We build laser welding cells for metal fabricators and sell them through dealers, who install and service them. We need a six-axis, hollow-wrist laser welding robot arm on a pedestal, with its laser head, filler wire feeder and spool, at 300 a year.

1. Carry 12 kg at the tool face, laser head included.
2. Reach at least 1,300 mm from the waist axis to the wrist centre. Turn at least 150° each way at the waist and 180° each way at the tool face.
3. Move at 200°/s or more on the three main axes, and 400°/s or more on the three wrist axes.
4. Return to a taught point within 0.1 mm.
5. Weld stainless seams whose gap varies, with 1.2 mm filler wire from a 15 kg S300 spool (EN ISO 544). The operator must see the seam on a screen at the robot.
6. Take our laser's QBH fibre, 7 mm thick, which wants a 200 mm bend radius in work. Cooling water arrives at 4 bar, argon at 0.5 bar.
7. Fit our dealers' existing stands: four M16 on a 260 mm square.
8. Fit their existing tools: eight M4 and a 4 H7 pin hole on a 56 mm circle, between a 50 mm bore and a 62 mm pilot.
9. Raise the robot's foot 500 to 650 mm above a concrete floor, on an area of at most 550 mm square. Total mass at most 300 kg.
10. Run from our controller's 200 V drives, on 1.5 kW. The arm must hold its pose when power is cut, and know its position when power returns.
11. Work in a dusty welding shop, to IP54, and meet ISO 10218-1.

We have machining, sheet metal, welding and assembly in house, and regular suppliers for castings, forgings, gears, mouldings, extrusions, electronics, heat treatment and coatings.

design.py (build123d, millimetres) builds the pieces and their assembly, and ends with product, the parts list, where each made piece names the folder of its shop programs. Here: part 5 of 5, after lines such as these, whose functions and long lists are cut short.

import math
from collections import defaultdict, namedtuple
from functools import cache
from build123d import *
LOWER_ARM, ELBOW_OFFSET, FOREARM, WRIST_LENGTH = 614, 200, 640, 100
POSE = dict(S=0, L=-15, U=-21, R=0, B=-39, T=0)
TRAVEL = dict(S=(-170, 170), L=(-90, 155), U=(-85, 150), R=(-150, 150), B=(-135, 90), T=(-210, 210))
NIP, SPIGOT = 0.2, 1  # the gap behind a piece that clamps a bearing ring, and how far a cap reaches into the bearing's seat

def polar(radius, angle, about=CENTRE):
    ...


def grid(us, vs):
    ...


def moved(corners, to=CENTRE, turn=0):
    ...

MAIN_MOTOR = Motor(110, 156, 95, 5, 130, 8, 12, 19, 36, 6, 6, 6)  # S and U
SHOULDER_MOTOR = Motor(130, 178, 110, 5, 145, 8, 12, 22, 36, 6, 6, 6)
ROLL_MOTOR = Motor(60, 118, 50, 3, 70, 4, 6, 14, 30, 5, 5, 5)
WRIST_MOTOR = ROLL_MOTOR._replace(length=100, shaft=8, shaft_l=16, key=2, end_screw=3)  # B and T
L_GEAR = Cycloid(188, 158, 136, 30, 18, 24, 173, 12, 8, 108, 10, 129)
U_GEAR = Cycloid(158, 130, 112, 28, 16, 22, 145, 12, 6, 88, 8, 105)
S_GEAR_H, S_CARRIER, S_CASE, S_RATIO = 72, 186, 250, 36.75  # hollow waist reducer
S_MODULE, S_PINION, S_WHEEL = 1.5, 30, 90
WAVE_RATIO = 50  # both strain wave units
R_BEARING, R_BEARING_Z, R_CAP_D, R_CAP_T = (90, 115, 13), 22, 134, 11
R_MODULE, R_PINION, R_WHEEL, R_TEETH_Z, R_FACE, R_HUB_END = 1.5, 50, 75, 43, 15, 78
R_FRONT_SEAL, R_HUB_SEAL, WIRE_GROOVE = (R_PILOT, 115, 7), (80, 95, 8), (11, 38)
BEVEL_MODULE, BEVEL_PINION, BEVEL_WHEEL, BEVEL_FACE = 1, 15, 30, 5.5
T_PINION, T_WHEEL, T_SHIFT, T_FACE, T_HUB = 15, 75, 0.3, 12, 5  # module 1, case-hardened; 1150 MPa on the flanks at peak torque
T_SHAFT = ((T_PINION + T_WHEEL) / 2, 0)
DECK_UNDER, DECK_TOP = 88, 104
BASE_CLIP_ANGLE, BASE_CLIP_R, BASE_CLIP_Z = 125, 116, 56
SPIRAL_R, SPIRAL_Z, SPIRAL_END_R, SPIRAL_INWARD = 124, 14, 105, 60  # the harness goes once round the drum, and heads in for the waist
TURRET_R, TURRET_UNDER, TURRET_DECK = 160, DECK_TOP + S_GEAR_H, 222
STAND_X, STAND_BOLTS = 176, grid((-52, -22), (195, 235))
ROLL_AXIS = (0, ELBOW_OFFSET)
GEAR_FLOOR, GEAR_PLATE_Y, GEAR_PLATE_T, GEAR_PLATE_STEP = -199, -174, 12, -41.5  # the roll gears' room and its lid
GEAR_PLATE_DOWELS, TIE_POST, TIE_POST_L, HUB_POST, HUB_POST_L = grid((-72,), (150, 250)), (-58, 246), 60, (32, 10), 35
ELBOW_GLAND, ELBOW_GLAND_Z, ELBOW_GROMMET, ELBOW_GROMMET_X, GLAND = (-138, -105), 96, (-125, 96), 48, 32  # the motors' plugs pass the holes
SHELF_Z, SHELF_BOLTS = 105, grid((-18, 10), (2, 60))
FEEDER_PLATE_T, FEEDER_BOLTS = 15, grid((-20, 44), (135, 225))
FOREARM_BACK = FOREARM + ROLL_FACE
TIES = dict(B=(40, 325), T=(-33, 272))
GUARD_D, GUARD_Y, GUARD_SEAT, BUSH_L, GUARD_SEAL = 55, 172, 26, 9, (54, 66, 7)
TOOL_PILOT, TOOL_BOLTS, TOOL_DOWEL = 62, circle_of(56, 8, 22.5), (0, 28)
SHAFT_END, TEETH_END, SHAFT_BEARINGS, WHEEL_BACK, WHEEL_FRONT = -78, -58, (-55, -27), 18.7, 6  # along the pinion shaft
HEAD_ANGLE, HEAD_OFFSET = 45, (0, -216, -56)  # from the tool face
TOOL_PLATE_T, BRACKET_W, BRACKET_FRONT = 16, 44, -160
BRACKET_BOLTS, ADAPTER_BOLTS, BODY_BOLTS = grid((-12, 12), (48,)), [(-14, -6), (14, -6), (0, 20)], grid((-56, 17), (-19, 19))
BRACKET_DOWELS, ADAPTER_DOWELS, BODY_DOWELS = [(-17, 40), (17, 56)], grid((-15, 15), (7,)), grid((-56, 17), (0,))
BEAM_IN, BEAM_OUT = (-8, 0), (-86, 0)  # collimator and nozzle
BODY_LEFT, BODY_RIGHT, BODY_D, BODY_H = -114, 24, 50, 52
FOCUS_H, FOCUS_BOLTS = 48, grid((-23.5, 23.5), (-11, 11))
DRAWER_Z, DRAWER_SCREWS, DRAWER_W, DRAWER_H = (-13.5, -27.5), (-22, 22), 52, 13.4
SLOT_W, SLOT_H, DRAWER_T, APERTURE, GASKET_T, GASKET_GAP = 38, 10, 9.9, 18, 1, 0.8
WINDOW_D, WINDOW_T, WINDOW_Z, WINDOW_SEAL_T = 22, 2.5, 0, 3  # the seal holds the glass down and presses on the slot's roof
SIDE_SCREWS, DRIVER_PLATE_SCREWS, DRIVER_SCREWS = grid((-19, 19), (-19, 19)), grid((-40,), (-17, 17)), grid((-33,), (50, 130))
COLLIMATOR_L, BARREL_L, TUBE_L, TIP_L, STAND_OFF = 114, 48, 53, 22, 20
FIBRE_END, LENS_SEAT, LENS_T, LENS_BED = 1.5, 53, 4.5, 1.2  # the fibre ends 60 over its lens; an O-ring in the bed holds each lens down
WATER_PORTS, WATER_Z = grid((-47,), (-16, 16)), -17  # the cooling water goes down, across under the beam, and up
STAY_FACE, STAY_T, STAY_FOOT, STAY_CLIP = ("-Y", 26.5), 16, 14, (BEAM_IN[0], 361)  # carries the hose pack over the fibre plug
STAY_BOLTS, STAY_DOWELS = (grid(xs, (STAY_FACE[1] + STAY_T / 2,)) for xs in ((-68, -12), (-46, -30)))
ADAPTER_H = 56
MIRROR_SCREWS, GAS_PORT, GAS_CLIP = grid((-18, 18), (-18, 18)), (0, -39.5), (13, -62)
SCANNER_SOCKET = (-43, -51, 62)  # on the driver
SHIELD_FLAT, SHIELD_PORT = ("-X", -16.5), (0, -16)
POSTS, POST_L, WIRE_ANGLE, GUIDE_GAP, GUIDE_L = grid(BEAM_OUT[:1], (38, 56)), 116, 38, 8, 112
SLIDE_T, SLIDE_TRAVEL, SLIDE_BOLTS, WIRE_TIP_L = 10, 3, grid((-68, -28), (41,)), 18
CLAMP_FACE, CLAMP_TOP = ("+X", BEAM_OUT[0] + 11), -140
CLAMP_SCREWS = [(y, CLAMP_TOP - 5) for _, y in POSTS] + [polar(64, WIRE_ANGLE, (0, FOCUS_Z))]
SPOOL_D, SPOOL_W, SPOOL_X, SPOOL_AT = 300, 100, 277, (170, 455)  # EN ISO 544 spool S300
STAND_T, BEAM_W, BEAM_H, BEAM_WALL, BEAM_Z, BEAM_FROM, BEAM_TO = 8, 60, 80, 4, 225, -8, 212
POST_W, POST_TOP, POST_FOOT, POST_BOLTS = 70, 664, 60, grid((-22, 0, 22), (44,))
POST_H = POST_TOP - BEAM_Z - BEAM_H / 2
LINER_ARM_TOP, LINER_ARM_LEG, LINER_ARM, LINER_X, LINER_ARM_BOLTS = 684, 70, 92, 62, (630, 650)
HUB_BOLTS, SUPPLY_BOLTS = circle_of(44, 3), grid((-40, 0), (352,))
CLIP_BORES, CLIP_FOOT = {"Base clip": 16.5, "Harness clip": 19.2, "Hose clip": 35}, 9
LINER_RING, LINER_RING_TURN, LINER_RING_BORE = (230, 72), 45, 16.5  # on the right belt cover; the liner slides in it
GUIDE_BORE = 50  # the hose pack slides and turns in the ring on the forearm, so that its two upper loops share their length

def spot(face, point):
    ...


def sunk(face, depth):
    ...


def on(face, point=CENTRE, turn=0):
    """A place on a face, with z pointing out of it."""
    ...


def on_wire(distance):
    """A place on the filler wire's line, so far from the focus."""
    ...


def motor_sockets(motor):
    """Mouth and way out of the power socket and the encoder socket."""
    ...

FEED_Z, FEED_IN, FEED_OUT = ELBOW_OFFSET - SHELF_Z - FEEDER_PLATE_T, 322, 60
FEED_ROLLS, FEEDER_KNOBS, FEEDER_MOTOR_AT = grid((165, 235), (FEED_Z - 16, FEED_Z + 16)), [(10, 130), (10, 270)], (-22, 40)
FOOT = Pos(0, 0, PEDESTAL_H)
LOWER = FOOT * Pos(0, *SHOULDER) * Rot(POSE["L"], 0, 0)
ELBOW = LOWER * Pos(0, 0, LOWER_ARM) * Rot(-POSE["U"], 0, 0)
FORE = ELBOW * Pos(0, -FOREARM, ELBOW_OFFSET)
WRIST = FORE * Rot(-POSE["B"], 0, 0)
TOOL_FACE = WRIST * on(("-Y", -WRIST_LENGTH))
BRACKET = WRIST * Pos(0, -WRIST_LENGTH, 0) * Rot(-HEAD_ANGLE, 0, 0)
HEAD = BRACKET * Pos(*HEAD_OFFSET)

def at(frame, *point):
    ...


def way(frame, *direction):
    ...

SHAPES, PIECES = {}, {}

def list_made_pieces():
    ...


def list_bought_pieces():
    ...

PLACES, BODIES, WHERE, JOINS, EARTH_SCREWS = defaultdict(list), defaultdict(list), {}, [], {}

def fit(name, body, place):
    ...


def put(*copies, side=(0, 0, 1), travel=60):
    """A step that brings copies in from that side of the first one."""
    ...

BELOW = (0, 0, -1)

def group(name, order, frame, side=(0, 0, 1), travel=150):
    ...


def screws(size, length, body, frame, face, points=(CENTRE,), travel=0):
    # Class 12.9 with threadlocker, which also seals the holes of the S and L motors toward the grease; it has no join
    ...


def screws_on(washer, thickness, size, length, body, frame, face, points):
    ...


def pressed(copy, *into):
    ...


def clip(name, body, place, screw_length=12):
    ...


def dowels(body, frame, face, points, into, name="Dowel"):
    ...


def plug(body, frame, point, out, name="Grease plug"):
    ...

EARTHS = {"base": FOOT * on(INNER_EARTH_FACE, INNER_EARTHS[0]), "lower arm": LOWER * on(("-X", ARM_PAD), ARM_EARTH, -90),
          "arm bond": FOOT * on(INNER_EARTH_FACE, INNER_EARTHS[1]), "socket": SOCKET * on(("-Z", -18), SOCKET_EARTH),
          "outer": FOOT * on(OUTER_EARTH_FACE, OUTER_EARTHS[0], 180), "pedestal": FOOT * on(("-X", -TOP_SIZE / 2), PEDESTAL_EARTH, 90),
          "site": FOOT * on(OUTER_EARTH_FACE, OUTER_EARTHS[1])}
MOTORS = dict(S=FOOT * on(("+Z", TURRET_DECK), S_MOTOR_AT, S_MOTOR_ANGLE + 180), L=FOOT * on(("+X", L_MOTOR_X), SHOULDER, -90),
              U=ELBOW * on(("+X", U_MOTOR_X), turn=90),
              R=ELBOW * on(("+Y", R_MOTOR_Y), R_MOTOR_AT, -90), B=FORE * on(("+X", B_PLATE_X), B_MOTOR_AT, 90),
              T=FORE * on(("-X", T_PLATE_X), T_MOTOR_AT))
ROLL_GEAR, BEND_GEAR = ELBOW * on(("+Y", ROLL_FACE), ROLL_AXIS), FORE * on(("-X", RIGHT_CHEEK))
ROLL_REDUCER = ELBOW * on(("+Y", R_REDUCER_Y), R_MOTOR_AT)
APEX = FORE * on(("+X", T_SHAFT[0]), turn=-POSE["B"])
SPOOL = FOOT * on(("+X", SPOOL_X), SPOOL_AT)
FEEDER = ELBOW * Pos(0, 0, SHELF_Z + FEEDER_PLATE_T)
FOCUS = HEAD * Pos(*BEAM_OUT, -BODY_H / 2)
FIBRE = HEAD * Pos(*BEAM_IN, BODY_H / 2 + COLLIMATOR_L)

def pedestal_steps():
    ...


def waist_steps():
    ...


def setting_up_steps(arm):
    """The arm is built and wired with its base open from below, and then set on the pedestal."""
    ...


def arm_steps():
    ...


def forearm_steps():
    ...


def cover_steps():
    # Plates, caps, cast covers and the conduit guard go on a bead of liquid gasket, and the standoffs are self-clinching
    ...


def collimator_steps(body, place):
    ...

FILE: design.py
def head_steps():
    tool, front = "flange", ("-Y", -BODY_D / 2)
    top = [HEAD * Pos(*beam, BODY_H / 2) for beam in (BEAM_IN, BEAM_OUT)]
    order = put(fit("Head body", tool, HEAD)) + put(fit("Head side cover", tool, HEAD * on(("-X", BODY_LEFT)))) + screws(3, 8, tool, HEAD, ("-X", BODY_LEFT - 2), SIDE_SCREWS)
    for name, beam, turn in (("Scanner", BEAM_IN, 90), ("Dichroic mirror", BEAM_OUT, 270)):
        order += put(fit(name, tool, HEAD * on(front, beam, turn))) + screws(3, 8, tool, HEAD, sunk(front, -4), moved(MIRROR_SCREWS, beam))
    order += plug(tool, HEAD, (WATER_PORTS[0][0], BODY_D / 2 - NIP, WATER_Z), (0, 1, 0), "Water plug")
    pressed("Water plug-1", "Head body-1")
    order += group("collimator", collimator_steps(tool, top[0]), top[0]) + put(fit("Camera", tool, top[1]))
    order += put(fit("Fibre socket", tool, FIBRE), fit("Fibre plug", tool, FIBRE))
    order += group("focus", put(fit("Focus housing", tool, FOCUS)) + put(fit("Focus lens", tool, FOCUS * Pos(0, 0, -LENS_BED)))
                   + put(fit("Lens O-ring", tool, FOCUS * Pos(0, 0, -LENS_BED / 2))), FOCUS, BELOW)
    order += screws(4, 40, tool, FOCUS, ("-Z", 15 - FOCUS_H), FOCUS_BOLTS)
    for k, z in enumerate(DRAWER_Z, 1):
        drawer = FOCUS * Pos(0, 0, z)
        unit = put(fit("Window drawer", tool, drawer)) + put(fit("Drawer gasket", tool, drawer * on(("+Y", front[1] - GASKET_GAP))))
        unit += put(fit("Protective window", tool, drawer))
        unit += put(pressed(fit("Window seal", tool, drawer * Pos(0, 0, WINDOW_Z + WINDOW_T)), f"Window drawer-{k}"))
        order += group(f"drawer {k}", unit, drawer, (0, -1, 0)) + screws(3, 12, tool, drawer, sunk(front, -5 - GASKET_GAP), grid(DRAWER_SCREWS, (0,)))
    barrel = FOCUS * Pos(0, 0, -FOCUS_H)
    for name, drop in (("Nozzle barrel", 0), ("Nozzle tube", BARREL_L), ("Nozzle tip", BARREL_L + TUBE_L)):
        order += put(fit(name, tool, barrel * Pos(0, 0, -drop)), side=BELOW)
    order += put(fit("Hose fitting", tool, FOCUS * on(front, GAS_PORT))) + put(fit("Shield gas fitting", tool, barrel * on(SHIELD_FLAT, SHIELD_PORT)))
    order += put(*[fit("Hose fitting", tool, HEAD * Pos(*p, BODY_H / 2)) for p in WATER_PORTS], travel=20)
    order += group("driver", put(fit("Driver plate", tool, HEAD * on(front))) + put(fit("Scanner driver", tool, HEAD), side=(0, -1, 0))
                   + screws(4, 10, tool, HEAD, ("+Y", front[1]), DRIVER_SCREWS), HEAD, (0, -1, 0)) + screws(4, 10, tool, HEAD, sunk(front, -3),
                                                                                                            DRIVER_PLATE_SCREWS)
    order += dowels(tool, HEAD, ("+Y", BODY_D / 2), BODY_DOWELS, "Head body-1")
    order += put(fit("Head adapter", tool, HEAD), side=(0, 1, 0)) + screws(5, 20, tool, HEAD, ("+Y", BODY_D / 2 + 12), BODY_BOLTS)
    order += group("stay", put(fit("Hose stay", tool, HEAD)) + dowels(tool, HEAD, ("-Z", ADAPTER_H / 2), STAY_DOWELS, "Hose stay-1"), HEAD, travel=60)
    order += screws_on("Stay washer", 1.6, 6, 30, tool, HEAD, ("+Z", ADAPTER_H / 2 + STAY_FOOT), STAY_BOLTS)
    order += clip("Hose clip", tool, HEAD * on(STAY_FACE, STAY_CLIP, 90))
    order += put(fit("Guide slide", tool, HEAD), side=BELOW) + screws_on("Slide washer", 1, 5, 20, tool, HEAD, ("-Z", -ADAPTER_H / 2 - SLIDE_T), SLIDE_BOLTS)
    order += put(*[fit("Guide post", tool, HEAD * Pos(*p, -ADAPTER_H / 2 - SLIDE_T)) for p in POSTS], side=BELOW)
    order += put(fit("Guide clamp", tool, HEAD), side=BELOW)
    order += put(fit("Wire guide", tool, HEAD * Pos(on_wire(GUIDE_GAP)) * Rot(WIRE_ANGLE - 90, 0, 0)), travel=90)
    order += put(fit("Wire tip", tool, WHERE["Wire guide-1"]), side=BELOW, travel=10)
    order += put(fit("Liner union", tool, WHERE["Wire guide-1"] * Pos(0, 0, GUIDE_L)), travel=20)
    JOINS.append(["Liner union-1", "Wire guide-1", "press"])  # it is pushed on, and its collet bites on the guide
    order += put(*[fit(name, tool, HEAD * on(CLAMP_FACE, p))
                   for name, p in zip(("Short set screw", "Short set screw", "Long set screw"), CLAMP_SCREWS)])
    bracket = put(fit("Head bracket", tool, BRACKET)) + dowels(tool, HEAD, ("-Y", BRACKET_FRONT - HEAD_OFFSET[1]), ADAPTER_DOWELS, "Head bracket-1")
    order += group("bracket", bracket, BRACKET, (0, 1, 0), 60) + screws(6, 40, tool, HEAD, ("+Y", -134 - HEAD_OFFSET[1]), ADAPTER_BOLTS)
    order += dowels(tool, TOOL_FACE, ("-Z", TOOL_PLATE_T), BRACKET_DOWELS, "Head bracket-1")
    order += put(fit("Tool plate", tool, TOOL_FACE), side=BELOW) + screws(6, 25, tool, TOOL_FACE, ("-Z", 5), BRACKET_BOLTS)
    return group("head", order, TOOL_FACE) + screws(4, 20, tool, TOOL_FACE, ("+Z", TOOL_PLATE_T - 3), TOOL_BOLTS)


def wire_feed_steps():
    under = FEEDER * Pos(0, 0, -FEEDER_PLATE_T)
    feeder = put(fit("Feeder frame", "elbow", FEEDER), pressed(fit("Feeder motor", "elbow", FEEDER * on(("-Y", 105), FEEDER_MOTOR_AT)),
                                                               "Feeder frame-1"),
                 *[fit("Feed roll", "elbow", FEEDER * on(("+X", -8), p)) for p in FEED_ROLLS],
                 *[fit("Feeder knob", "elbow", FEEDER * Pos(*p, 96)) for p in FEEDER_KNOBS])
    order = put(fit("Feeder plate", "elbow", under)) + screws(6, 30, "elbow", FEEDER, ("+Z", 0),
                                                              SHELF_BOLTS) + feeder + screws(6, 25, "elbow", under, ("-Z", 0), FEEDER_BOLTS)
    foot, beam_x = FOOT * on(("+X", STAND_X)), STAND_X + STAND_T + BEAM_W / 2
    post_x = beam_x + BEAM_W / 2 + STAND_T
    post = FOOT * on(("-X", post_x), (SPOOL_AT[0], POST_TOP), -90)
    arm = FOOT * on(("+X", post_x), (SPOOL_AT[0], LINER_ARM_TOP - LINER_ARM_LEG), 90)
    JOINS.append(["Stand beam-1", "Stand plate-1", "weld"])  # MAG fillets
    unit = put(fit("Stand plate", "turret", foot)) + put(fit("Stand beam", "turret", FOOT * on(("+Y", BEAM_FROM), (beam_x, BEAM_Z))), side=(1, 0, 0))
    unit += put(fit("Stand post", "turret", post), side=(-1, 0, 0)) + screws(6, 16, "turret", post, ("-X", POST_H - STAND_T), POST_BOLTS)
    unit += put(fit("Liner arm", "turret", arm)) + screws(6, 16, "turret", FOOT, ("+X", post_x + STAND_T), grid(SPOOL_AT[:1], LINER_ARM_BOLTS))
    for end in (("-Y", BEAM_FROM), ("+Y", BEAM_TO)):
        unit += put(pressed(fit("Beam plug", "turret", FOOT * on(end, (beam_x, BEAM_Z))), "Stand beam-1"))
    hub = FOOT * on(("+X", post_x - STAND_T), SPOOL_AT, 90)
    unit += put(fit("Spool axle", "turret", hub * Pos(0, 0, STAND_T)),
                fit("Spool drum", "spool", SPOOL)) + screws(8, 20, "turret", hub, ("-Z", 0), HUB_BOLTS)
    unit += put(fit("Monitor supply", "turret", foot), side=BELOW) + screws(6, 16, "turret", foot, ("+Z", STAND_T), SUPPLY_BOLTS)
    unit += put(fit("Liner fitting", "turret", arm * on(("+X", LINER_ARM_LEG), (0, LINER_X))))
    order += group("spool stand", unit, foot) + screws(8, 25, "turret", foot, ("+Z", STAND_T), STAND_BOLTS)
    return order + put(fit("Spool", "spool", SPOOL), fit("Filler wire", "spool", SPOOL * Pos(0, 0, 5)),
                       travel=130) + put(fit("Spool nut", "spool", SPOOL * Pos(0, 0, SPOOL_W)))


def copies(name):
    return [place * SHAPES[name] for place in PLACES[name]]


# ================================================================ axes and drives
def hinge(name, on_body, moves, frame, axis=(0, 0, 1), **more):
    travel = {"range": [end - POSE[name] for end in TRAVEL[name]]} if name in TRAVEL else {}
    return dict(name=name, type="hinge", on=on_body, moves=moves, at=at(frame, 0, 0, 0), axis=way(frame, *axis), **travel, **more)


def joints():
    spinning = [("S centre gear", "turret", FOOT * Pos(0, 0, TURRET_UNDER)), ("R pinion", "elbow", ROLL_REDUCER),
                ("B wave generator", "forearm", BEND_GEAR),
                ("T pinion shaft", "wrist", WRIST * on(("+Y", SHAFT_BEARINGS[1]), T_SHAFT)), ("T input shaft", "wrist", APEX)]
    spinning += [(f"{axis} rotor", body, MOTORS[axis]) for axis, body in zip("SLURBT", ("turret", "turret", "elbow", "elbow", "forearm", "forearm"))]
    return [hinge("S", "base", "turret", FOOT * Pos(0, 0, DECK_TOP)), hinge("L", "turret", "lower arm", LOWER, (1, 0, 0)),
            hinge("U", "lower arm", "elbow", ELBOW, (-1, 0, 0)),
            hinge("R", "elbow", "forearm", ROLL_GEAR * Pos(0, 0, R_BEARING_Z)), hinge("B", "forearm", "wrist", FORE, (-1, 0, 0)),
            hinge("T", "wrist", "flange", TOOL_FACE, BELOW),
            *[hinge(name, body, name, frame) for name, body, frame in spinning],
            hinge("spool", "turret", "spool", SPOOL, holds_by=["Spool axle-1", "Spool drum-1"])]


COUPLES = [
    dict(follows="S centre gear", drive="S", ratio=-S_RATIO, between=["S reducer centre gear-1", "S reducer carrier-1"], unit=True),
    dict(follows="S rotor", drive="S centre gear", ratio=-S_WHEEL / S_PINION, between=["Waist pinion-1", "S reducer centre gear-1"]),
    dict(follows="L rotor", drive="L", ratio=L_GEAR.ratio, between=["L reducer input gear-1", "L reducer carrier-1"], unit=True),
    dict(follows="U rotor", drive="U", ratio=U_GEAR.ratio, between=["U reducer input gear-1", "U reducer carrier-1"], unit=True),
    dict(follows="R pinion", drive="R", ratio=-R_WHEEL / R_PINION, between=["Roll pinion-1", "Roll wheel-1"]),
    dict(follows="R rotor", drive="R pinion", ratio=-WAVE_RATIO, between=["R wave generator-1", "R reducer output-1"], unit=True),
    dict(follows="B wave generator", drive="B", ratio=-WAVE_RATIO, between=["B wave generator-1", "B reducer output-1"], unit=True),
    dict(follows="B rotor", drive="B wave generator", between=["B motor pulley-1", "B driven pulley-1"], belt="B belt-1"),
    dict(follows="T pinion shaft", drive="T", ratio=-T_WHEEL / T_PINION, between=["Pinion shaft-1", "Flange gear-1"]),
    dict(follows="T input shaft", drive="T pinion shaft", ratio=BEVEL_WHEEL / BEVEL_PINION, between=["Bevel pinion-1", "Bevel wheel-1"]),
    # The T belt passes the bend axis, so this rotor turns with B too
    dict(follows="T rotor", drive="T input shaft", between=["T motor pulley-1", "T driven pulley-1"], belt="T belt-1"),
]
SERVOS = dict(S=("Main motor", 1, MAIN_MOTOR), L=("Shoulder motor", 1, SHOULDER_MOTOR), U=("Main motor", 2, MAIN_MOTOR),
              R=("Roll motor", 1, ROLL_MOTOR), B=("Wrist motor", 1, WRIST_MOTOR), T=("Wrist motor", 2, WRIST_MOTOR))
# rated and peak N m at the joint (motor torque x ratio x efficiency, within the rating of the reducer, or for T of the bevel gears), and degrees a second
RATINGS = dict(S=(420, 1260, 240), L=(780, 1960, 230), U=(400, 1020, 260), R=(66, 190, 440), B=(31, 73, 470), T=(15, 30, 700))


def drives():
    return [dict(joint=axis, by=[f"{name} stator-{k}", f"{name} rotor-{k}"], rated=RATINGS[axis][0], peak=RATINGS[axis][1], speed=RATINGS[axis][2],
                 brake=True, **({"with": "B"} if axis == "T" else {}))
            for axis, (name, k, _) in SERVOS.items()]


def liners():
    """The filler wire's two Bowden liners: spool to feeder, and feeder to wire guide through the hollow forearm."""
    def through(body, frame, point, direction):
        return [body, at(frame, *point), way(frame, *direction)]

    ahead = (0, -1, 0)
    # The first stands in a loop behind the elbow, for the 1440 between its ends with the arm stretched out and down.
    # The second leaves the fork in a service loop on the forearm's right side, which pays out 300 through its ring for B and T
    return [dict(d=8, finish="#e8501e plastic", through=[
                through("turret", WHERE["Liner fitting-1"], (0, 0, 12), (0, 0, 1)), through("turret", FOOT, (265, 360, 850), (-0.25, 0.9, 0.3)),
                through("turret", FOOT, (190, 740, 1030), (0, 0.9, 0.4)), through("elbow", ELBOW, (185, 940, 10), (-0.3, 0.7, 0.6)),
                through("elbow", ELBOW, (5, 850, 197), (-0.1, -1, 0.05)), through("elbow", FEEDER, (0, FEED_IN, FEED_Z), ahead)]),
            dict(d=8, finish="#e8501e plastic", through=[
                through("elbow", FEEDER, (0, FEED_OUT, FEED_Z), ahead), through("elbow", ELBOW, (0, GEAR_PLATE_Y, ELBOW_OFFSET), ahead),
                through("forearm", FORE, (0, GUARD_Y, 0), ahead), through("forearm", FORE, (-26, 99, -25), (-0.6, -0.6, -0.5)),
                through("forearm", FORE, (-99, 78, -57), (-1, 0.15, -0.2)), through("forearm", FORE, (-229, 186, -26), (-0.6, 0.8, 0.15)),
                through("forearm", FORE, (-299, 319, 6), (-0.05, 0.85, 0.55)), through("forearm", FORE, (-258, 382, 87), (0.7, 0.1, 0.7)),
                through("forearm", FORE, (-182, 353, 132), (0.75, -0.65, 0.15)),
                through("forearm", WHERE["Liner ring-1"], (0, 0, CLIP_FOOT + LINER_RING_BORE / 2), (-1, 0, 0)),
                through("flange", WRIST, (-91, -69, -87), (0.25, -0.95, -0.2)),
                through("flange", WHERE["Wire guide-1"], (0, 0, GUIDE_L + 14), BELOW)])]


SHOW = [
    {"move": dict(S=-47, L=47, U=15, R=64, B=10, T=-89), "seconds": 1.5},
    {"move": dict(S=-47, L=52, U=11, R=80, B=13, T=-107), "seconds": 0.6},
    {"move": dict(S=-37, L=37, U=-12, R=88, B=8, T=-125, spool=110), "seconds": 1.2, "steady": True},
    {"move": dict(S=-23, L=25, U=-27, R=83, B=0, T=-133, spool=220), "seconds": 1.2, "steady": True},
    {"move": dict(S=125, L=20, U=20, R=-30, B=-25, T=40), "seconds": 1.5},
    {"move": dict(S=0, L=0, U=0, R=0, B=0, T=0), "seconds": 1.2},
]


# ================================================================ wiring
# The controller and the laser stand in cabinets of their own, and are left out.
# Rails, all through the base socket: three phases of 200 V from each of the controller's six amplifiers (S and U 6 A, L 9 A, R 2.5 A,
# B and T 1.6 A; three times that for seconds); 24 V, 0.8 A or less from each of its six brake outputs; 24 V, 3 A from the feeder's
# driver; 5 V, 0.6 A for the encoders. The backup board adds 3.6 V from its cell.
# The arm harness takes three phases, earth and a brake pair to each motor, a pair to the feeder's motor, and from the board one screened
# cable of three twisted pairs to each encoder; outside the castings it runs in conduit. It parts from the wrist harness at two plug pairs
# in the elbow. The encoder link takes the six data pairs on to the controller. Each screen (FG) has a pin of its own in every plug, and is
# earthed through the board's four screws.
# The socket's leading earth contact is screwed to the base with 4 mm2, against phases of 2.1 at most; from the base, screwed bonds go on to the
# lower arm and the pedestal, and an outside terminal takes the site's earth. Turret, elbow and forearm are earthed through their motors' bare flanges.
# Each rail has its breaker or fuse in its cabinet; a diode and a resistor on the board guard the cell.
# The stop buttons on cabinet and pendant open both channels of the safety board, which cuts amplifiers and laser and lets the brakes fall.
# The hose pack comes from the laser cabinet: fibre, cooling water through fibre plug and head body and back,
# argon for the nozzle and for the window, 24 V, 1.3 A with the scanner's signals, and the camera's cable.
PHASES = dict(S=(16, 6), L=(14, 9), U=(16, 6), R=(22, 2.5), B=(22, 1.6), T=(22, 1.6))  # AWG and amps
ENCODER_LINK = ["+5V", "+5V", "GND", "GND"] + [net for axis in SERVOS for net in (f"{axis}_DATA+", f"{axis}_DATA-", "FG")]
WRIST_PLUGS = dict(power=("Micro-Fit 2x6", (-150, -84, 198)), signals=("Micro-Fit 2x7", (-150, -102, 198)))  # in the elbow
X, Y, Z = (1, 0, 0), (0, 1, 0), (0, 0, 1)


def encoder_nets(axis):
    return ["+5V", "GND", "VBAT", "GND", f"{axis}_DATA+", f"{axis}_DATA-", "FG"]


def end_on(copy, by, point, out, **ways):
    place = WHERE[copy]
    return {"on": copy, "by": by, "at": at(place, *point), "out": way(place, *out),
            **{word: way(place, *direction) for word, direction in ways.items()}}


def held_by(copy):
    """The middle of a clip or gland, and the way through it."""
    height, along = (14, Z) if "gland" in copy else (CLIP_FOOT + CLIP_BORES[copy.split("-")[0]] / 2, X)
    return {"by": copy, "at": at(WHERE[copy], 0, 0, height), "along": way(WHERE[copy], *along)}


def via(frame, *points):
    return [at(frame, *point) for point in points]


def motor_ends(axes):
    ends = {}
    for axis in axes:
        name, copy, motor = SERVOS[axis]
        large = motor.frame > 100
        plugs = (("brake", "M17 6"), ("encoder", "M12 8")) if large else (("encoder", "Micro-Fit 2x3"), ("encoder", "JST GH 7"))
        angled = {} if large else {"row": X, "exit": Y}
        if motor == ROLL_MOTOR:
            plugs, angled = (("stator", plugs[0][1]), ("brake", plugs[1][1])), {"row": Z, "exit": X}
        for what, (part, by), socket in zip(("power", "encoder"), plugs, motor_sockets(motor)):
            ends[f"{axis} {what}"] = {**end_on(f"{name} {part}-{copy}", by, *socket, **angled), "keyed": "by the length of its branch"}
    return ends


def motor_wires(axis, phases, brake):
    """Three phases, earth and the brake pair; each group starts at (plug, first pin)."""
    gauge, amps = PHASES[axis]
    wires = [[f"{axis}_{net}", f"{phases[0]}.{phases[1] + k}", f"AWG{gauge} {colour} PTFE flex 600 V", amps * (net != "PE")]
             for k, (net, colour) in enumerate((("U", "red"), ("V", "white"), ("W", "blue"), ("PE", "green-yellow")))]
    return wires + [[f"{axis}_{net}", f"{brake[0]}.{brake[1] + k}", f"AWG24 {colour} PTFE flex", 0.8 if axis in "SLU" else 0.3]
                    for k, (net, colour) in enumerate((("BRAKE+", "yellow"), ("BRAKE-", "black")))]


def led_to(wires, end, first=1):
    return [[net, start, f"{end}.{pin}", *rest] for pin, (net, start, *rest) in enumerate(wires, first)]


def encoder_cable(axis, start, end, first=(1, 1)):
    """Its seventh lead is the screen's drain wire."""
    cores = zip(encoder_nets(axis), ("red", "black", "orange", "brown", "blue", "white", "grey"), (0.1, 0.1, 0, 0, 0.02, 0.02, 0))
    return {"kind": "3x2x0.08 screened robot cable", "d": 3.5, "from": start, "to": end,
            "cores": [[net, str(first[0] + k), str(first[1] + k), colour, load] for k, (net, colour, load) in enumerate(cores)]}


def wrist_plugs(out, other):
    return {name: {"by": by, "mates": f"{other}.{name}", "body": "elbow", "at": at(ELBOW, *point), "out": way(ELBOW, *out), "row": way(ELBOW, *X)}
            for name, (by, point) in WRIST_PLUGS.items()}


def earth_ends(*names):
    return {f"{name} earth": {"on": EARTH_SCREWS[name], "by": "ring M5", "at": at(EARTHS[name], 0, 0, 0), "out": way(EARTHS[name], *X),
                              "row": way(EARTHS[name])} for name in names}


def earth_lead(name, size, start, end, length):
    return {"name": name, "ends": earth_ends(start, end), "runs": [[f"{start} earth", length, f"{end} earth"]],
            "wires": [["PE", f"{start} earth.1", f"{end} earth.1", f"{size} mm2 green-yellow flex"]]}


def arm_harness():
    sockets = dict(main=("Mega-Fit 2x6", 21, 8), brakes=("Micro-Fit 2x4", 12, -10), wrist=("Micro-Fit 2x9", -22, 8))
    ends = {name: end_on("Base socket-1", by, (x, y, -18), BELOW, row=X) for name, (by, x, y) in sockets.items()}
    ends.update(motor_ends("SLUR"), **wrist_plugs(BELOW, "Wrist harness"), feeder=end_on("Feeder motor-1", "M8 2", (*polar(27, 0), 60), X))
    wires = [["FEED+", "brakes.7", "feeder.1", "AWG20 red PTFE flex", 3], ["FEED-", "brakes.8", "feeder.2", "AWG20 black PTFE flex", 3]]
    ends.update(earth_ends("arm bond", "lower arm"))
    wires.append(["PE", "arm bond earth.1", "lower arm earth.1", "AWG14 green-yellow PTFE flex"])
    for k, axis in enumerate(SERVOS):
        ends[f"{axis} board"] = {"board": "Backup board-1", "ref": f"J{k + 2}", "keyed": "by its axis letter and colour"}
    for k, axis in enumerate("SLU"):
        wires += led_to(motor_wires(axis, ("main", 4 * k + 1), ("brakes", 2 * k + 1)), f"{axis} power")
    for k, (axis, *end) in enumerate((("R", "R power"), ("B", "power", 1), ("T", "power", 7))):
        wires += led_to(motor_wires(axis, ("wrist", 6 * k + 1), ("wrist", 6 * k + 5)), *end)
    cables = [encoder_cable(axis, f"{axis} board", f"{axis} encoder") for axis in "SLUR"]
    cables += [encoder_cable(axis, f"{axis} board", "signals", (1, 7 * k + 1)) for k, axis in enumerate("BT")]
    holds = {name: held_by(f"Harness clip-{k}") for k, name in enumerate(("turret", "shoulder", "shank", "arm"), 1)}
    holds.update({"base": held_by("Base clip-1"), "elbow": held_by("Harness gland-1"), "neck": held_by("Motor gland-1"),
                  "duct": {"at": at(FOOT, -12, 150, 42), "along": [-0.5, -0.87, 0]},
                  "spiral": {"at": at(FOOT, *polar(SPIRAL_END_R, BASE_CLIP_ANGLE), SPIRAL_Z),
                             "along": way(FOOT, *polar(1, BASE_CLIP_ANGLE + 90 + SPIRAL_INWARD), 0)},
                  "waist": {"at": at(FOOT, -34, 12, 283), "along": [-0.85, 0.1, 0.52]},
                  "fork": {"at": at(ELBOW, ELBOW_GROMMET_X + 28, *ELBOW_GROMMET), "along": way(ELBOW, *X)},
                  "motor room": {"at": at(ELBOW, *ELBOW_GLAND, 122), "along": way(ELBOW)}})
    # Under the waist the bundle lies in a spiral, which winds up and unwinds as the turret turns.
    spiral = via(FOOT, *[(*polar(SPIRAL_R, BASE_CLIP_ANGLE + 45 * k), SPIRAL_Z) for k in range(1, 8)])
    braided = [["duct", 81, "base"], ["base", 785, *spiral, "spiral"]]
    trunk = [["waist", 55.5, "turret"], ["turret", 420, *via(FOOT, (-150, 0, 315), (-150, -90, 400), (-138, -125, 480)), "shoulder"],
             ["shoulder", 144.5, "shank", 144.5, "arm"], ["arm", 540, *via(ELBOW, (-165, 35, -90), (-245, -5, -45), (-225, -85, -45), (-160, -110, 5)), "elbow"]]
    branches = [["waist", 145, "S power"], ["waist", 260, *via(FOOT, (60, -55, 300)), "L power"], ["fork", 175, *via(ELBOW, (105, -135, 112), (128, -110, 140)), "U power"]]
    bare = [["arm bond earth", 115, *via(FOOT, (-70, 183, 40), (-25, 181, 40)), "duct"], ["shoulder", 80, "lower arm earth"], *[[name, 85 if name == "wrist" else 72, "duct"] for name in sockets],
            *[[f"{axis} board", 145 + 8 * (k % 3), *via(FOOT, (55, 190, 50)), "duct"] for k, axis in enumerate(SERVOS)],
            ["waist", 160, "S encoder"], ["waist", 290, *via(FOOT, (70, -45, 300)), "L encoder"], ["elbow", 40, "motor room"],
            {"via": ["motor room", 250, *via(ELBOW, (-105, -106, 148), (-60, -118, 141), (-20, -125, 132), (5, -125, 106)), "neck"], "cover": "braid"},
            {"via": ["neck", 14, "fork"], "cover": "conduit 10"}, ["fork", 135, "U encoder"],
            {"via": ["fork", 235, *via(ELBOW, (100, -95, 112), (70, 10, 150)), "feeder"], "cover": "sleeve"},
            *[["motor room", length, end] for end, length in (("R power", 100), ("R encoder", 110), ("power", 76), ("signals", 71))]]
    rising = [["spiral", 375, *via(FOOT, (-50, 35, 30), (-18, 0, 65), (0, 0, 125), (0, 0, 225)), "waist"]]
    covered = [{"via": run, "cover": cover}
               for runs, cover in ((braided, "braid"), (rising, "conduit 19"), (trunk, "conduit 14"), (branches, "conduit 8")) for run in runs]
    return {"name": "Arm harness", "after": "@R drive", "ends": ends, "holds": holds, "wires": wires, "cables": cables, "runs": covered + bare}


def wrist_harness():
    """Its plugs pass the roll shaft before the conduit guard goes in. Behind the gears it lies round the guard in a coil, which takes up the roll."""
    ends = {**motor_ends("BT"), **wrist_plugs(Z, "Arm harness")}
    wires = [wire for k, axis in enumerate("BT") for wire in led_to(motor_wires(axis, ("power", 6 * k + 1), ("power", 6 * k + 5)), f"{axis} power")]
    under = -(GUARD_D / 2 + WIRE_GROOVE[1]) / 2
    holds = {axis: {"tie": "Forearm-1", "at": at(FORE, *tie, 0), "along": way(FORE, *Y)} for axis, tie in TIES.items()}
    holds.update({"post": {"tie": "Tie post-1", "at": at(ELBOW, TIE_POST[0], -85, TIE_POST[1] + 8.5), "along": way(ELBOW, *X)},
                  "hub": {"tie": "Hub tie post-1", "at": at(FORE, -1, FOREARM - 132, under), "along": way(FORE, *Y)},
                  "forearm": {"at": at(FORE, 0, FOREARM_BACK - 12, under), "along": way(FORE, *Y)}})
    coil = via(ELBOW, *[spot(("+Y", -76 - 2.2 * k), polar(51, 90 - 45 * k, ROLL_AXIS)) for k in range(11)])
    runs = [*[[name, 120, "post"] for name in WRIST_PLUGS], {"via": ["post", 590, *coil, "hub"], "cover": "braid"}, ["hub", 120.2, "forearm"],
            ["forearm", 92, *via(FORE, (20, 362, -26)), "B"], ["forearm", 131, *via(FORE, (-16, 358, -28), (-30, 325, -12)), "T"],
            ["B", 105, *via(FORE, (44, 295, 24)), "B power"],
            ["B", 140, *via(FORE, (52, 287, 36)), "B encoder"], ["T", 85, "T power"], ["T", 70, "T encoder"]]
    return {"name": "Wrist harness", "after": "@R drive", "ends": ends, "holds": holds, "wires": wires, "runs": runs,
            "cables": [encoder_cable(axis, "signals", f"{axis} encoder", (7 * k + 1, 1)) for k, axis in enumerate("BT")]}


def encoder_link():
    pins = [(net, str(pin)) for pin, net in enumerate(ENCODER_LINK, 1)]
    return {"name": "Encoder link", "after": "Base socket-1",
            "ends": {"socket": end_on("Base socket-1", "Micro-Fit 2x11", (-22, -8, -18), BELOW, row=X),
                     "board": {"board": "Backup board-1", "ref": "J1"}},
            "runs": [["socket", 125, "board"]],
            "wires": [[net, f"socket.{pin}", f"board.{pin}", f"AWG26 {'black' if net == 'GND' else 'red'} PTFE", 0.3] for net, pin in pins[:4]],
            "cables": [{"kind": "1x2x0.08 screened cable", "d": 2.7, "from": "socket", "to": "board",
                        "cores": [[net, pin, pin, colour, 0.02] for (net, pin), colour in zip(pins[k:], ("blue", "white", "grey"))]}
                       for k in range(4, len(pins), 3)]}


def hose_pack():
    ends = {"cabinet": {"by": "open", "at": at(FOOT, -600, 350, -450), "out": [0, 1, 0]},
            "fibre": {**end_on("Fibre socket-1", "mould", (0, 0, 150), Z), "drawn": "Fibre plug-1"},
            "water in": end_on("Fibre plug-1", "fitting", (0, 18, 132), Z),
            "water out": {**end_on("Hose fitting-3", "fitting", (0, 0, 16), Z), "after": "Hose fitting-3"},  # pushed in before the stay goes on
            "purge": end_on("Hose fitting-1", "fitting", (0, 0, 16), Z), "scanner": end_on("Scanner driver-1", "M12 8", (-6, -49, 166), Z),
            "shield gas": end_on("Scanner driver-1", "fitting", (-23, -49, 166), Z), "camera": end_on("Camera-1", "M8 4", (-10, -6, 180), Z),
            "monitor": end_on("Monitor supply-1", "M12 5", (42, 395, -16), X)}
    holds = {name: held_by(f"Hose clip-{k}") for k, name in enumerate(("turret", "arm", "elbow", "head"), 1)}
    holds["driver"] = {"by": "Scanner driver-1", "at": at(HEAD, *GAS_CLIP, 33), "along": way(HEAD)}
    # The pack hangs from the turret to the floor, with slack for the waist; a corrugated conduit keeps it from folding at the clip
    hanging = ["cabinet", 1800, *via(FOOT, (-560, 600, -480), (-330, 740, -330), (-120, 520, 40), (-55, 250, 230)), "turret"]
    wrapped = [["turret", 690, *via(FOOT, (-190, -35, 260), (-235, -135, 340), (-210, -170, 490)), "arm"],
               ["arm", 590, *via(LOWER, (-175, -55, 480)), *via(ELBOW, (-185, -20, 20)), "elbow"]]
    # From the elbow on, a corrugated conduit inside the cloth sleeve keeps the loops up
    ring = via(WHERE["Hose guide-1"], *[(x, 0, CLIP_FOOT + GUIDE_BORE / 2) for x in (20, -20)])
    standing = ["elbow", 1860, *via(FOOT, (-145, -20, 1430), (-115, -50, 1570), (-110, -140, 1680), (-110, -240, 1700), (-95, -300, 1630),
                                    (-80, -300, 1490), (-60, -305, 1370)), *ring,
                *via(FOOT, (-15, -470, 1350), (0, -570, 1440), (0, -670, 1505), (-5, -780, 1530), (-5, -880, 1510)), "head"]
    lines = {"fibre": ("robot fibre", 7), "water in": ("blue PU hose", 6), "water out": ("blue PU hose", 6), "purge": ("blue PU hose", 6),
             "shield gas": ("black PU hose", 6), "scanner": ("screened robot cable", 6), "camera": ("screened robot cable", 4.5),
             "monitor": ("blue screened robot cable", 6)}
    tails = [["head", length, end] for end, length in (("fibre", 71.3), ("water in", 95), ("water out", 350), ("shield gas", 210), ("scanner", 175),
                                                       ("camera", 165))]
    tails += [["head", 345, *via(HEAD, (24, -30, 250)), "driver", 205, *via(HEAD, (14, -74, -5), (-10, -80, -50), (-65, -78, -65)), "purge"],
              ["turret", 450, *via(FOOT, (-90, 150, 250), (0, 175, 270), (110, 170, 330)), "monitor"]]
    covered = [{"via": run, "cover": "grey sleeve 34" if run in wrapped else "grey conduit 26"} for run in (hanging, *wrapped, standing)]
    return {"name": "Hose pack", "ends": ends, "holds": holds, "runs": covered + tails,
            "cables": [{"kind": kind, "d": d, "from": "cabinet", "to": end} for end, (kind, d) in lines.items()]}


def short_lead(name, kind, d, start, end, *run):
    return {"name": name, "ends": {"a": start, "b": end}, "runs": [["a", *run, "b"]], "cables": [{"kind": kind, "d": d, "from": "a", "to": "b"}]}


def harnesses():
    return [arm_harness(), wrist_harness(), encoder_link(), hose_pack(),
            {**earth_lead("Base earth", 4, "base", "socket", 110), "after": EARTH_SCREWS["base"]},
            earth_lead("Pedestal earth", 6, "outer", "pedestal", 90),
            {**short_lead("Water link", "blue PU hose", 6, end_on("Fibre plug-1", "fitting", (0, -18, 132), Z),
                          end_on("Hose fitting-2", "fitting", (0, 0, 16), Z), 345, *via(HEAD, (-14, -18, 303), (-38, -18, 308), (-56, -17, 265), (*WATER_PORTS[0], 120))),
             "after": "Hose fitting-2"},
            short_lead("Shield gas hose", "white PU hose", 8, end_on("Scanner driver-1", "fitting", (-52, -45, 95), (-1, 0, 0)),
                       end_on("Shield gas fitting-1", "fitting", (0, 0, 8), Z),
                       335, *via(HEAD, (-150, -35, 70), (-195, -15, -10))),
            short_lead("Scanner lead", "screened cable", 4, end_on("Scanner-1", "lead", (0, 21.5, 26), Y),
                       end_on("Scanner driver-1", "M8 8", SCANNER_SOCKET, (-1, 0, 0)), 130, *via(HEAD, (-95, -51, 30))),
            short_lead("Monitor lead", "screened cable", 5, end_on("Monitor supply-1", "M8 4", (-52, 395, -16), (-1, 0, 0)),
                       end_on("Monitor-1", "M8 4", (75, 55, 0), BELOW),
                       215, *via(FOOT, (180, -135, 360)))]


if __name__ == "__main__":
    list_made_pieces()
    list_bought_pieces()
    order = pedestal_steps() + setting_up_steps(waist_steps() + arm_steps() + forearm_steps() + cover_steps()) + head_steps() + wire_feed_steps()
    assembly = Compound(children=[
        *copies("Floor plate"),  # Floor plate
        *copies("Column"),  # Column
        *copies("Top plate"),  # Top plate
        *copies("Anchor stud"),  # Anchor stud
        *copies("Anchor washer"),  # Anchor washer
        *copies("Anchor nut"),  # Anchor nut
        *copies("Base"),  # Base
        *copies("Waist tube"),  # Waist tube
        *copies("S carrier O-ring"),  # S carrier O-ring
        *copies("S reducer carrier"),  # S reducer carrier
        *copies("S reducer case"),  # S reducer case
        *copies("S reducer centre gear"),  # S reducer centre gear
        *copies("Screw M12x35"),  # Screw M12x35
        *copies("Grease plug"),  # Grease plug
        *copies("Base clip"),  # Base clip

        *copies("Screw M5x12"),  # Screw M5x12
        *copies("Waist stop"),  # Waist stop
        *copies("Screw M16x40"),  # Screw M16x40
        *copies("Turret dowel"),  # Turret dowel
        *copies("S case O-ring"),  # S case O-ring
        *copies("Turret"),  # Turret
        *copies("Waist seal"),  # Waist seal
        *copies("Waist dog"),  # Waist dog
        *copies("Screw M8x30"),  # Screw M8x30
        *copies("Turret washer"),  # Turret washer
        *copies("Screw M10x70"),  # Screw M10x70
        *copies("Main motor stator"),  # Main motor stator
        *copies("Main motor brake"),  # Main motor brake
        *copies("Main motor encoder"),  # Main motor encoder
        *copies("Main motor rotor"),  # Main motor rotor
        *copies("Main motor O-ring"),  # Main motor O-ring
        *copies("Waist pinion"),  # Waist pinion
        *copies("Pinion washer"),  # Pinion washer
        *copies("Screw M6x16"),  # Screw M6x16
        *copies("Screw M8x25"),  # Screw M8x25
        *copies("Harness clip"),  # Harness clip
        *copies("Hose clip"),  # Hose clip
        *copies("L reducer case"),  # L reducer case
        *copies("L reducer carrier"),  # L reducer carrier
        *copies("L reducer O-ring"),  # L reducer O-ring
        *copies("Screw M8x35"),  # Screw M8x35
        *copies("Screw M16x30"),  # Screw M16x30
        *copies("Stop pad"),  # Stop pad
        *copies("Shoulder motor stator"),  # Shoulder motor stator
        *copies("Shoulder motor brake"),  # Shoulder motor brake
        *copies("Shoulder motor encoder"),  # Shoulder motor encoder
        *copies("Shoulder motor rotor"),  # Shoulder motor rotor
        *copies("Shoulder motor O-ring"),  # Shoulder motor O-ring
        *copies("L reducer input gear"),  # L reducer input gear
        *copies("Screw M6x20"),  # Screw M6x20
        *copies("Lower arm"),  # Lower arm
        *copies("Stop dog"),  # Stop dog
        *copies("L hub washer"),  # L hub washer
        *copies("Screw M10x40"),  # Screw M10x40
        *copies("Elbow housing"),  # Elbow housing
        *copies("U reducer case"),  # U reducer case
        *copies("U reducer carrier"),  # U reducer carrier
        *copies("U reducer O-ring"),  # U reducer O-ring
        *copies("Screw M6x30"),  # Screw M6x30
        *copies("U hub washer"),  # U hub washer
        *copies("Screw M8x40"),  # Screw M8x40
        *copies("U reducer input gear"),  # U reducer input gear
        *copies("Blanking screw"),  # Blanking screw
        *copies("Wrist motor stator"),  # Wrist motor stator
        *copies("Wrist motor brake"),  # Wrist motor brake
        *copies("Wrist motor encoder"),  # Wrist motor encoder
        *copies("Wrist motor rotor"),  # Wrist motor rotor
        *copies("Motor plate"),  # Motor plate
        *copies("Screw M4x10"),  # Screw M4x10
        *copies("B motor pulley"),  # B motor pulley
        *copies("Pulley washer"),  # Pulley washer
        *copies("Screw M3x8"),  # Screw M3x8
        *copies("Screw M4x12"),  # Screw M4x12
        *copies("B belt"),  # B belt
        *copies("B driven pulley"),  # B driven pulley
        *copies("T motor pulley"),  # T motor pulley
        *copies("T belt"),  # T belt
        *copies("T driven pulley"),  # T driven pulley
        *copies("Forearm"),  # Forearm
        *copies("Exit bush"),  # Exit bush
        *copies("Wrist housing"),  # Wrist housing
        *copies("Flange inner seal"),  # Flange inner seal
        *copies("Pinion shaft"),  # Pinion shaft
        *copies("Pinion spacer"),  # Pinion spacer
        *copies("Shaft bearing inner ring"),  # Shaft bearing inner ring
        *copies("Shaft bearing outer ring"),  # Shaft bearing outer ring
        *copies("Bearing spacer"),  # Bearing spacer
        *copies("Outer spacer"),  # Outer spacer
        *copies("Wheel shim"),  # Wheel shim
        *copies("Wheel key"),  # Wheel key
        *copies("Bearing nut"),  # Bearing nut
        *copies("Bevel wheel"),  # Bevel wheel
        *copies("Wheel washer"),  # Wheel washer
        *copies("Sealing cap"),  # Sealing cap
        *copies("Tool flange"),  # Tool flange
        *copies("Flange dowel"),  # Flange dowel
        *copies("Flange bearing inner ring"),  # Flange bearing inner ring
        *copies("Flange bearing outer ring"),  # Flange bearing outer ring
        *copies("Flange gear"),  # Flange gear
        *copies("Screw M3x20"),  # Screw M3x20
        *copies("Scissor spring"),  # Scissor spring
        *copies("Flange scissor gear"),  # Flange scissor gear
        *copies("Shoulder screw"),  # Shoulder screw
        *copies("Retainer"),  # Retainer
        *copies("Screw M3x10"),  # Screw M3x10
        *copies("Flange seal"),  # Flange seal
        *copies("Wrist grease plug"),  # Wrist grease plug
        *copies("B reducer housing"),  # B reducer housing
        *copies("B reducer output"),  # B reducer output
        *copies("B wave generator"),  # B wave generator
        *copies("Screw M4x16"),  # Screw M4x16
        *copies("Bend clamp plate"),  # Bend clamp plate
        *copies("Screw M5x25"),  # Screw M5x25
        *copies("Support ring"),  # Support ring
        *copies("Support bearing inner ring"),  # Support bearing inner ring
        *copies("Support bearing outer ring"),  # Support bearing outer ring
        *copies("Trunnion"),  # Trunnion
        *copies("Input bearing inner ring"),  # Input bearing inner ring
        *copies("Input bearing outer ring"),  # Input bearing outer ring
        *copies("Input shaft"),  # Input shaft
        *copies("Bevel pinion"),  # Bevel pinion
        *copies("Cross pin"),  # Cross pin
        *copies("Bevel shim"),  # Bevel shim
        *copies("Shim ring"),  # Shim ring
        *copies("Parallel key"),  # Parallel key
        *copies("Roll shaft"),  # Roll shaft
        *copies("Screw M5x16"),  # Screw M5x16
        *copies("Dowel"),  # Dowel
        *copies("Roll bearing inner ring"),  # Roll bearing inner ring
        *copies("Roll bearing outer ring"),  # Roll bearing outer ring
        *copies("Roll cap"),  # Roll cap
        *copies("Roll seal"),  # Roll seal
        *copies("Roll wheel"),  # Roll wheel
        *copies("Roll scissor gear"),  # Roll scissor gear
        *copies("Screw M5x50"),  # Screw M5x50
        *copies("Hub tie post"),  # Hub tie post
        *copies("Gear plate"),  # Gear plate
        *copies("Roll hub seal"),  # Roll hub seal
        *copies("R reducer housing"),  # R reducer housing
        *copies("R reducer output"),  # R reducer output
        *copies("Roll pinion"),  # Roll pinion
        *copies("Roll motor stator"),  # Roll motor stator
        *copies("Roll motor brake"),  # Roll motor brake
        *copies("Roll motor encoder"),  # Roll motor encoder
        *copies("Roll motor rotor"),  # Roll motor rotor
        *copies("Motor adapter"),  # Motor adapter
        *copies("R wave generator"),  # R wave generator
        *copies("Generator washer"),  # Generator washer
        *copies("Screw M5x35"),  # Screw M5x35
        *copies("Tie post"),  # Tie post
        *copies("Screw M5x20"),  # Screw M5x20
        *copies("Conduit guard"),  # Conduit guard
        *copies("Guard set screw"),  # Guard set screw
        *copies("Connector plate"),  # Connector plate
        *copies("Standoff"),  # Standoff
        *copies("Backup board"),  # Backup board
        *copies("Base socket"),  # Base socket
        *copies("Screw M4x8"),  # Screw M4x8
        *copies("Earth lock washer"),  # Earth lock washer
        *copies("Screw M5x10"),  # Screw M5x10
        *copies("Harness gland"),  # Harness gland
        *copies("Motor gland"),  # Motor gland
        *copies("Elbow cover"),  # Elbow cover
        *copies("Entry bush"),  # Entry bush
        *copies("Guard bush"),  # Guard bush
        *copies("Guard seal"),  # Guard seal
        *copies("Screw M4x40"),  # Screw M4x40
        *copies("Screw M5x8"),  # Screw M5x8
        *copies("Left belt cover"),  # Left belt cover
        *copies("Right belt cover"),  # Right belt cover
        *copies("Liner ring"),  # Liner ring
        *copies("Hose guide"),  # Hose guide
        *copies("Foot washer"),  # Foot washer
        *copies("Monitor"),  # Monitor
        *copies("Monitor screen"),  # Monitor screen
        *copies("Monitor bracket"),  # Monitor bracket
        *copies("Head body"),  # Head body
        *copies("Head side cover"),  # Head side cover
        *copies("Scanner"),  # Scanner
        *copies("Dichroic mirror"),  # Dichroic mirror
        *copies("Water plug"),  # Water plug
        *copies("Lens cell"),  # Lens cell
        *copies("Collimating lens"),  # Collimating lens
        *copies("Collimator O-ring"),  # Collimator O-ring
        *copies("Lens sleeve"),  # Lens sleeve
        *copies("Focus ring"),  # Focus ring
        *copies("Collimator"),  # Collimator
        *copies("Camera"),  # Camera
        *copies("Fibre socket"),  # Fibre socket
        *copies("Fibre plug"),  # Fibre plug
        *copies("Focus housing"),  # Focus housing
        *copies("Focus lens"),  # Focus lens
        *copies("Lens O-ring"),  # Lens O-ring
        *copies("Window drawer"),  # Window drawer
        *copies("Drawer gasket"),  # Drawer gasket
        *copies("Protective window"),  # Protective window
        *copies("Window seal"),  # Window seal
        *copies("Screw M3x12"),  # Screw M3x12
        *copies("Nozzle barrel"),  # Nozzle barrel
        *copies("Nozzle tube"),  # Nozzle tube
        *copies("Nozzle tip"),  # Nozzle tip
        *copies("Hose fitting"),  # Hose fitting
        *copies("Shield gas fitting"),  # Shield gas fitting
        *copies("Driver plate"),  # Driver plate
        *copies("Scanner driver"),  # Scanner driver
        *copies("Head adapter"),  # Head adapter
        *copies("Hose stay"),  # Hose stay
        *copies("Stay washer"),  # Stay washer
        *copies("Guide slide"),  # Guide slide
        *copies("Slide washer"),  # Slide washer
        *copies("Guide post"),  # Guide post
        *copies("Guide clamp"),  # Guide clamp
        *copies("Wire guide"),  # Wire guide
        *copies("Wire tip"),  # Wire tip
        *copies("Liner union"),  # Liner union
        *copies("Short set screw"),  # Short set screw
        *copies("Long set screw"),  # Long set screw
        *copies("Head bracket"),  # Head bracket
        *copies("Screw M6x40"),  # Screw M6x40
        *copies("Tool plate"),  # Tool plate
        *copies("Screw M6x25"),  # Screw M6x25
        *copies("Screw M4x20"),  # Screw M4x20
        *copies("Feeder frame"),  # Feeder frame
        *copies("Feeder motor"),  # Feeder motor
        *copies("Feed roll"),  # Feed roll
        *copies("Feeder knob"),  # Feeder knob
        *copies("Feeder plate"),  # Feeder plate
        *copies("Stand plate"),  # Stand plate
        *copies("Stand beam"),  # Stand beam
        *copies("Stand post"),  # Stand post
        *copies("Liner arm"),  # Liner arm
        *copies("Beam plug"),  # Beam plug
        *copies("Spool axle"),  # Spool axle
        *copies("Spool drum"),  # Spool drum
        *copies("Screw M8x20"),  # Screw M8x20
        *copies("Monitor supply"),  # Monitor supply
        *copies("Liner fitting"),  # Liner fitting
        *copies("Spool"),  # Spool
        *copies("Filler wire"),  # Filler wire
        *copies("Spool nut"),  # Spool nut
    ])
    product = {
        "name": "Laser welding robot",
        "yearly": 300,
        "pieces": PIECES,
        "bodies": dict(BODIES),
        "joins": JOINS,
        "joints": joints(),
        "couples": COUPLES,
        "drives": drives(),
        "tools": [{"on": "Tool flange-1", "at": at(TOOL_FACE, 0, 0, 0), "payload_kg": 12}],
        "harnesses": harnesses(),
        "cables": liners(),
        "order": order,
        "show": SHOW,
        "stands": False,
        "mounted": ["Floor plate-1", *[f"Anchor stud-{k}" for k in range(1, 5)]],
        "spec": {"grams": 259000, "volts": 200, "watts": 1500,
                 "flows": [{"of": "argon", "bar": 0.5, "in": at(WHERE[port], 0, 0, 12), "out": at(WHERE["Nozzle tip-1"], 0, 0, 2 - TIP_L), "bore": 2}
                           for port in ("Hose fitting-1", "Shield gas fitting-1")]
                 + [{"of": "water", "bar": 4, "in": at(WHERE["Hose fitting-3"], 0, 0, 12), "out": at(WHERE["Hose fitting-2"], 0, 0, 12), "bore": 2}]},
    }
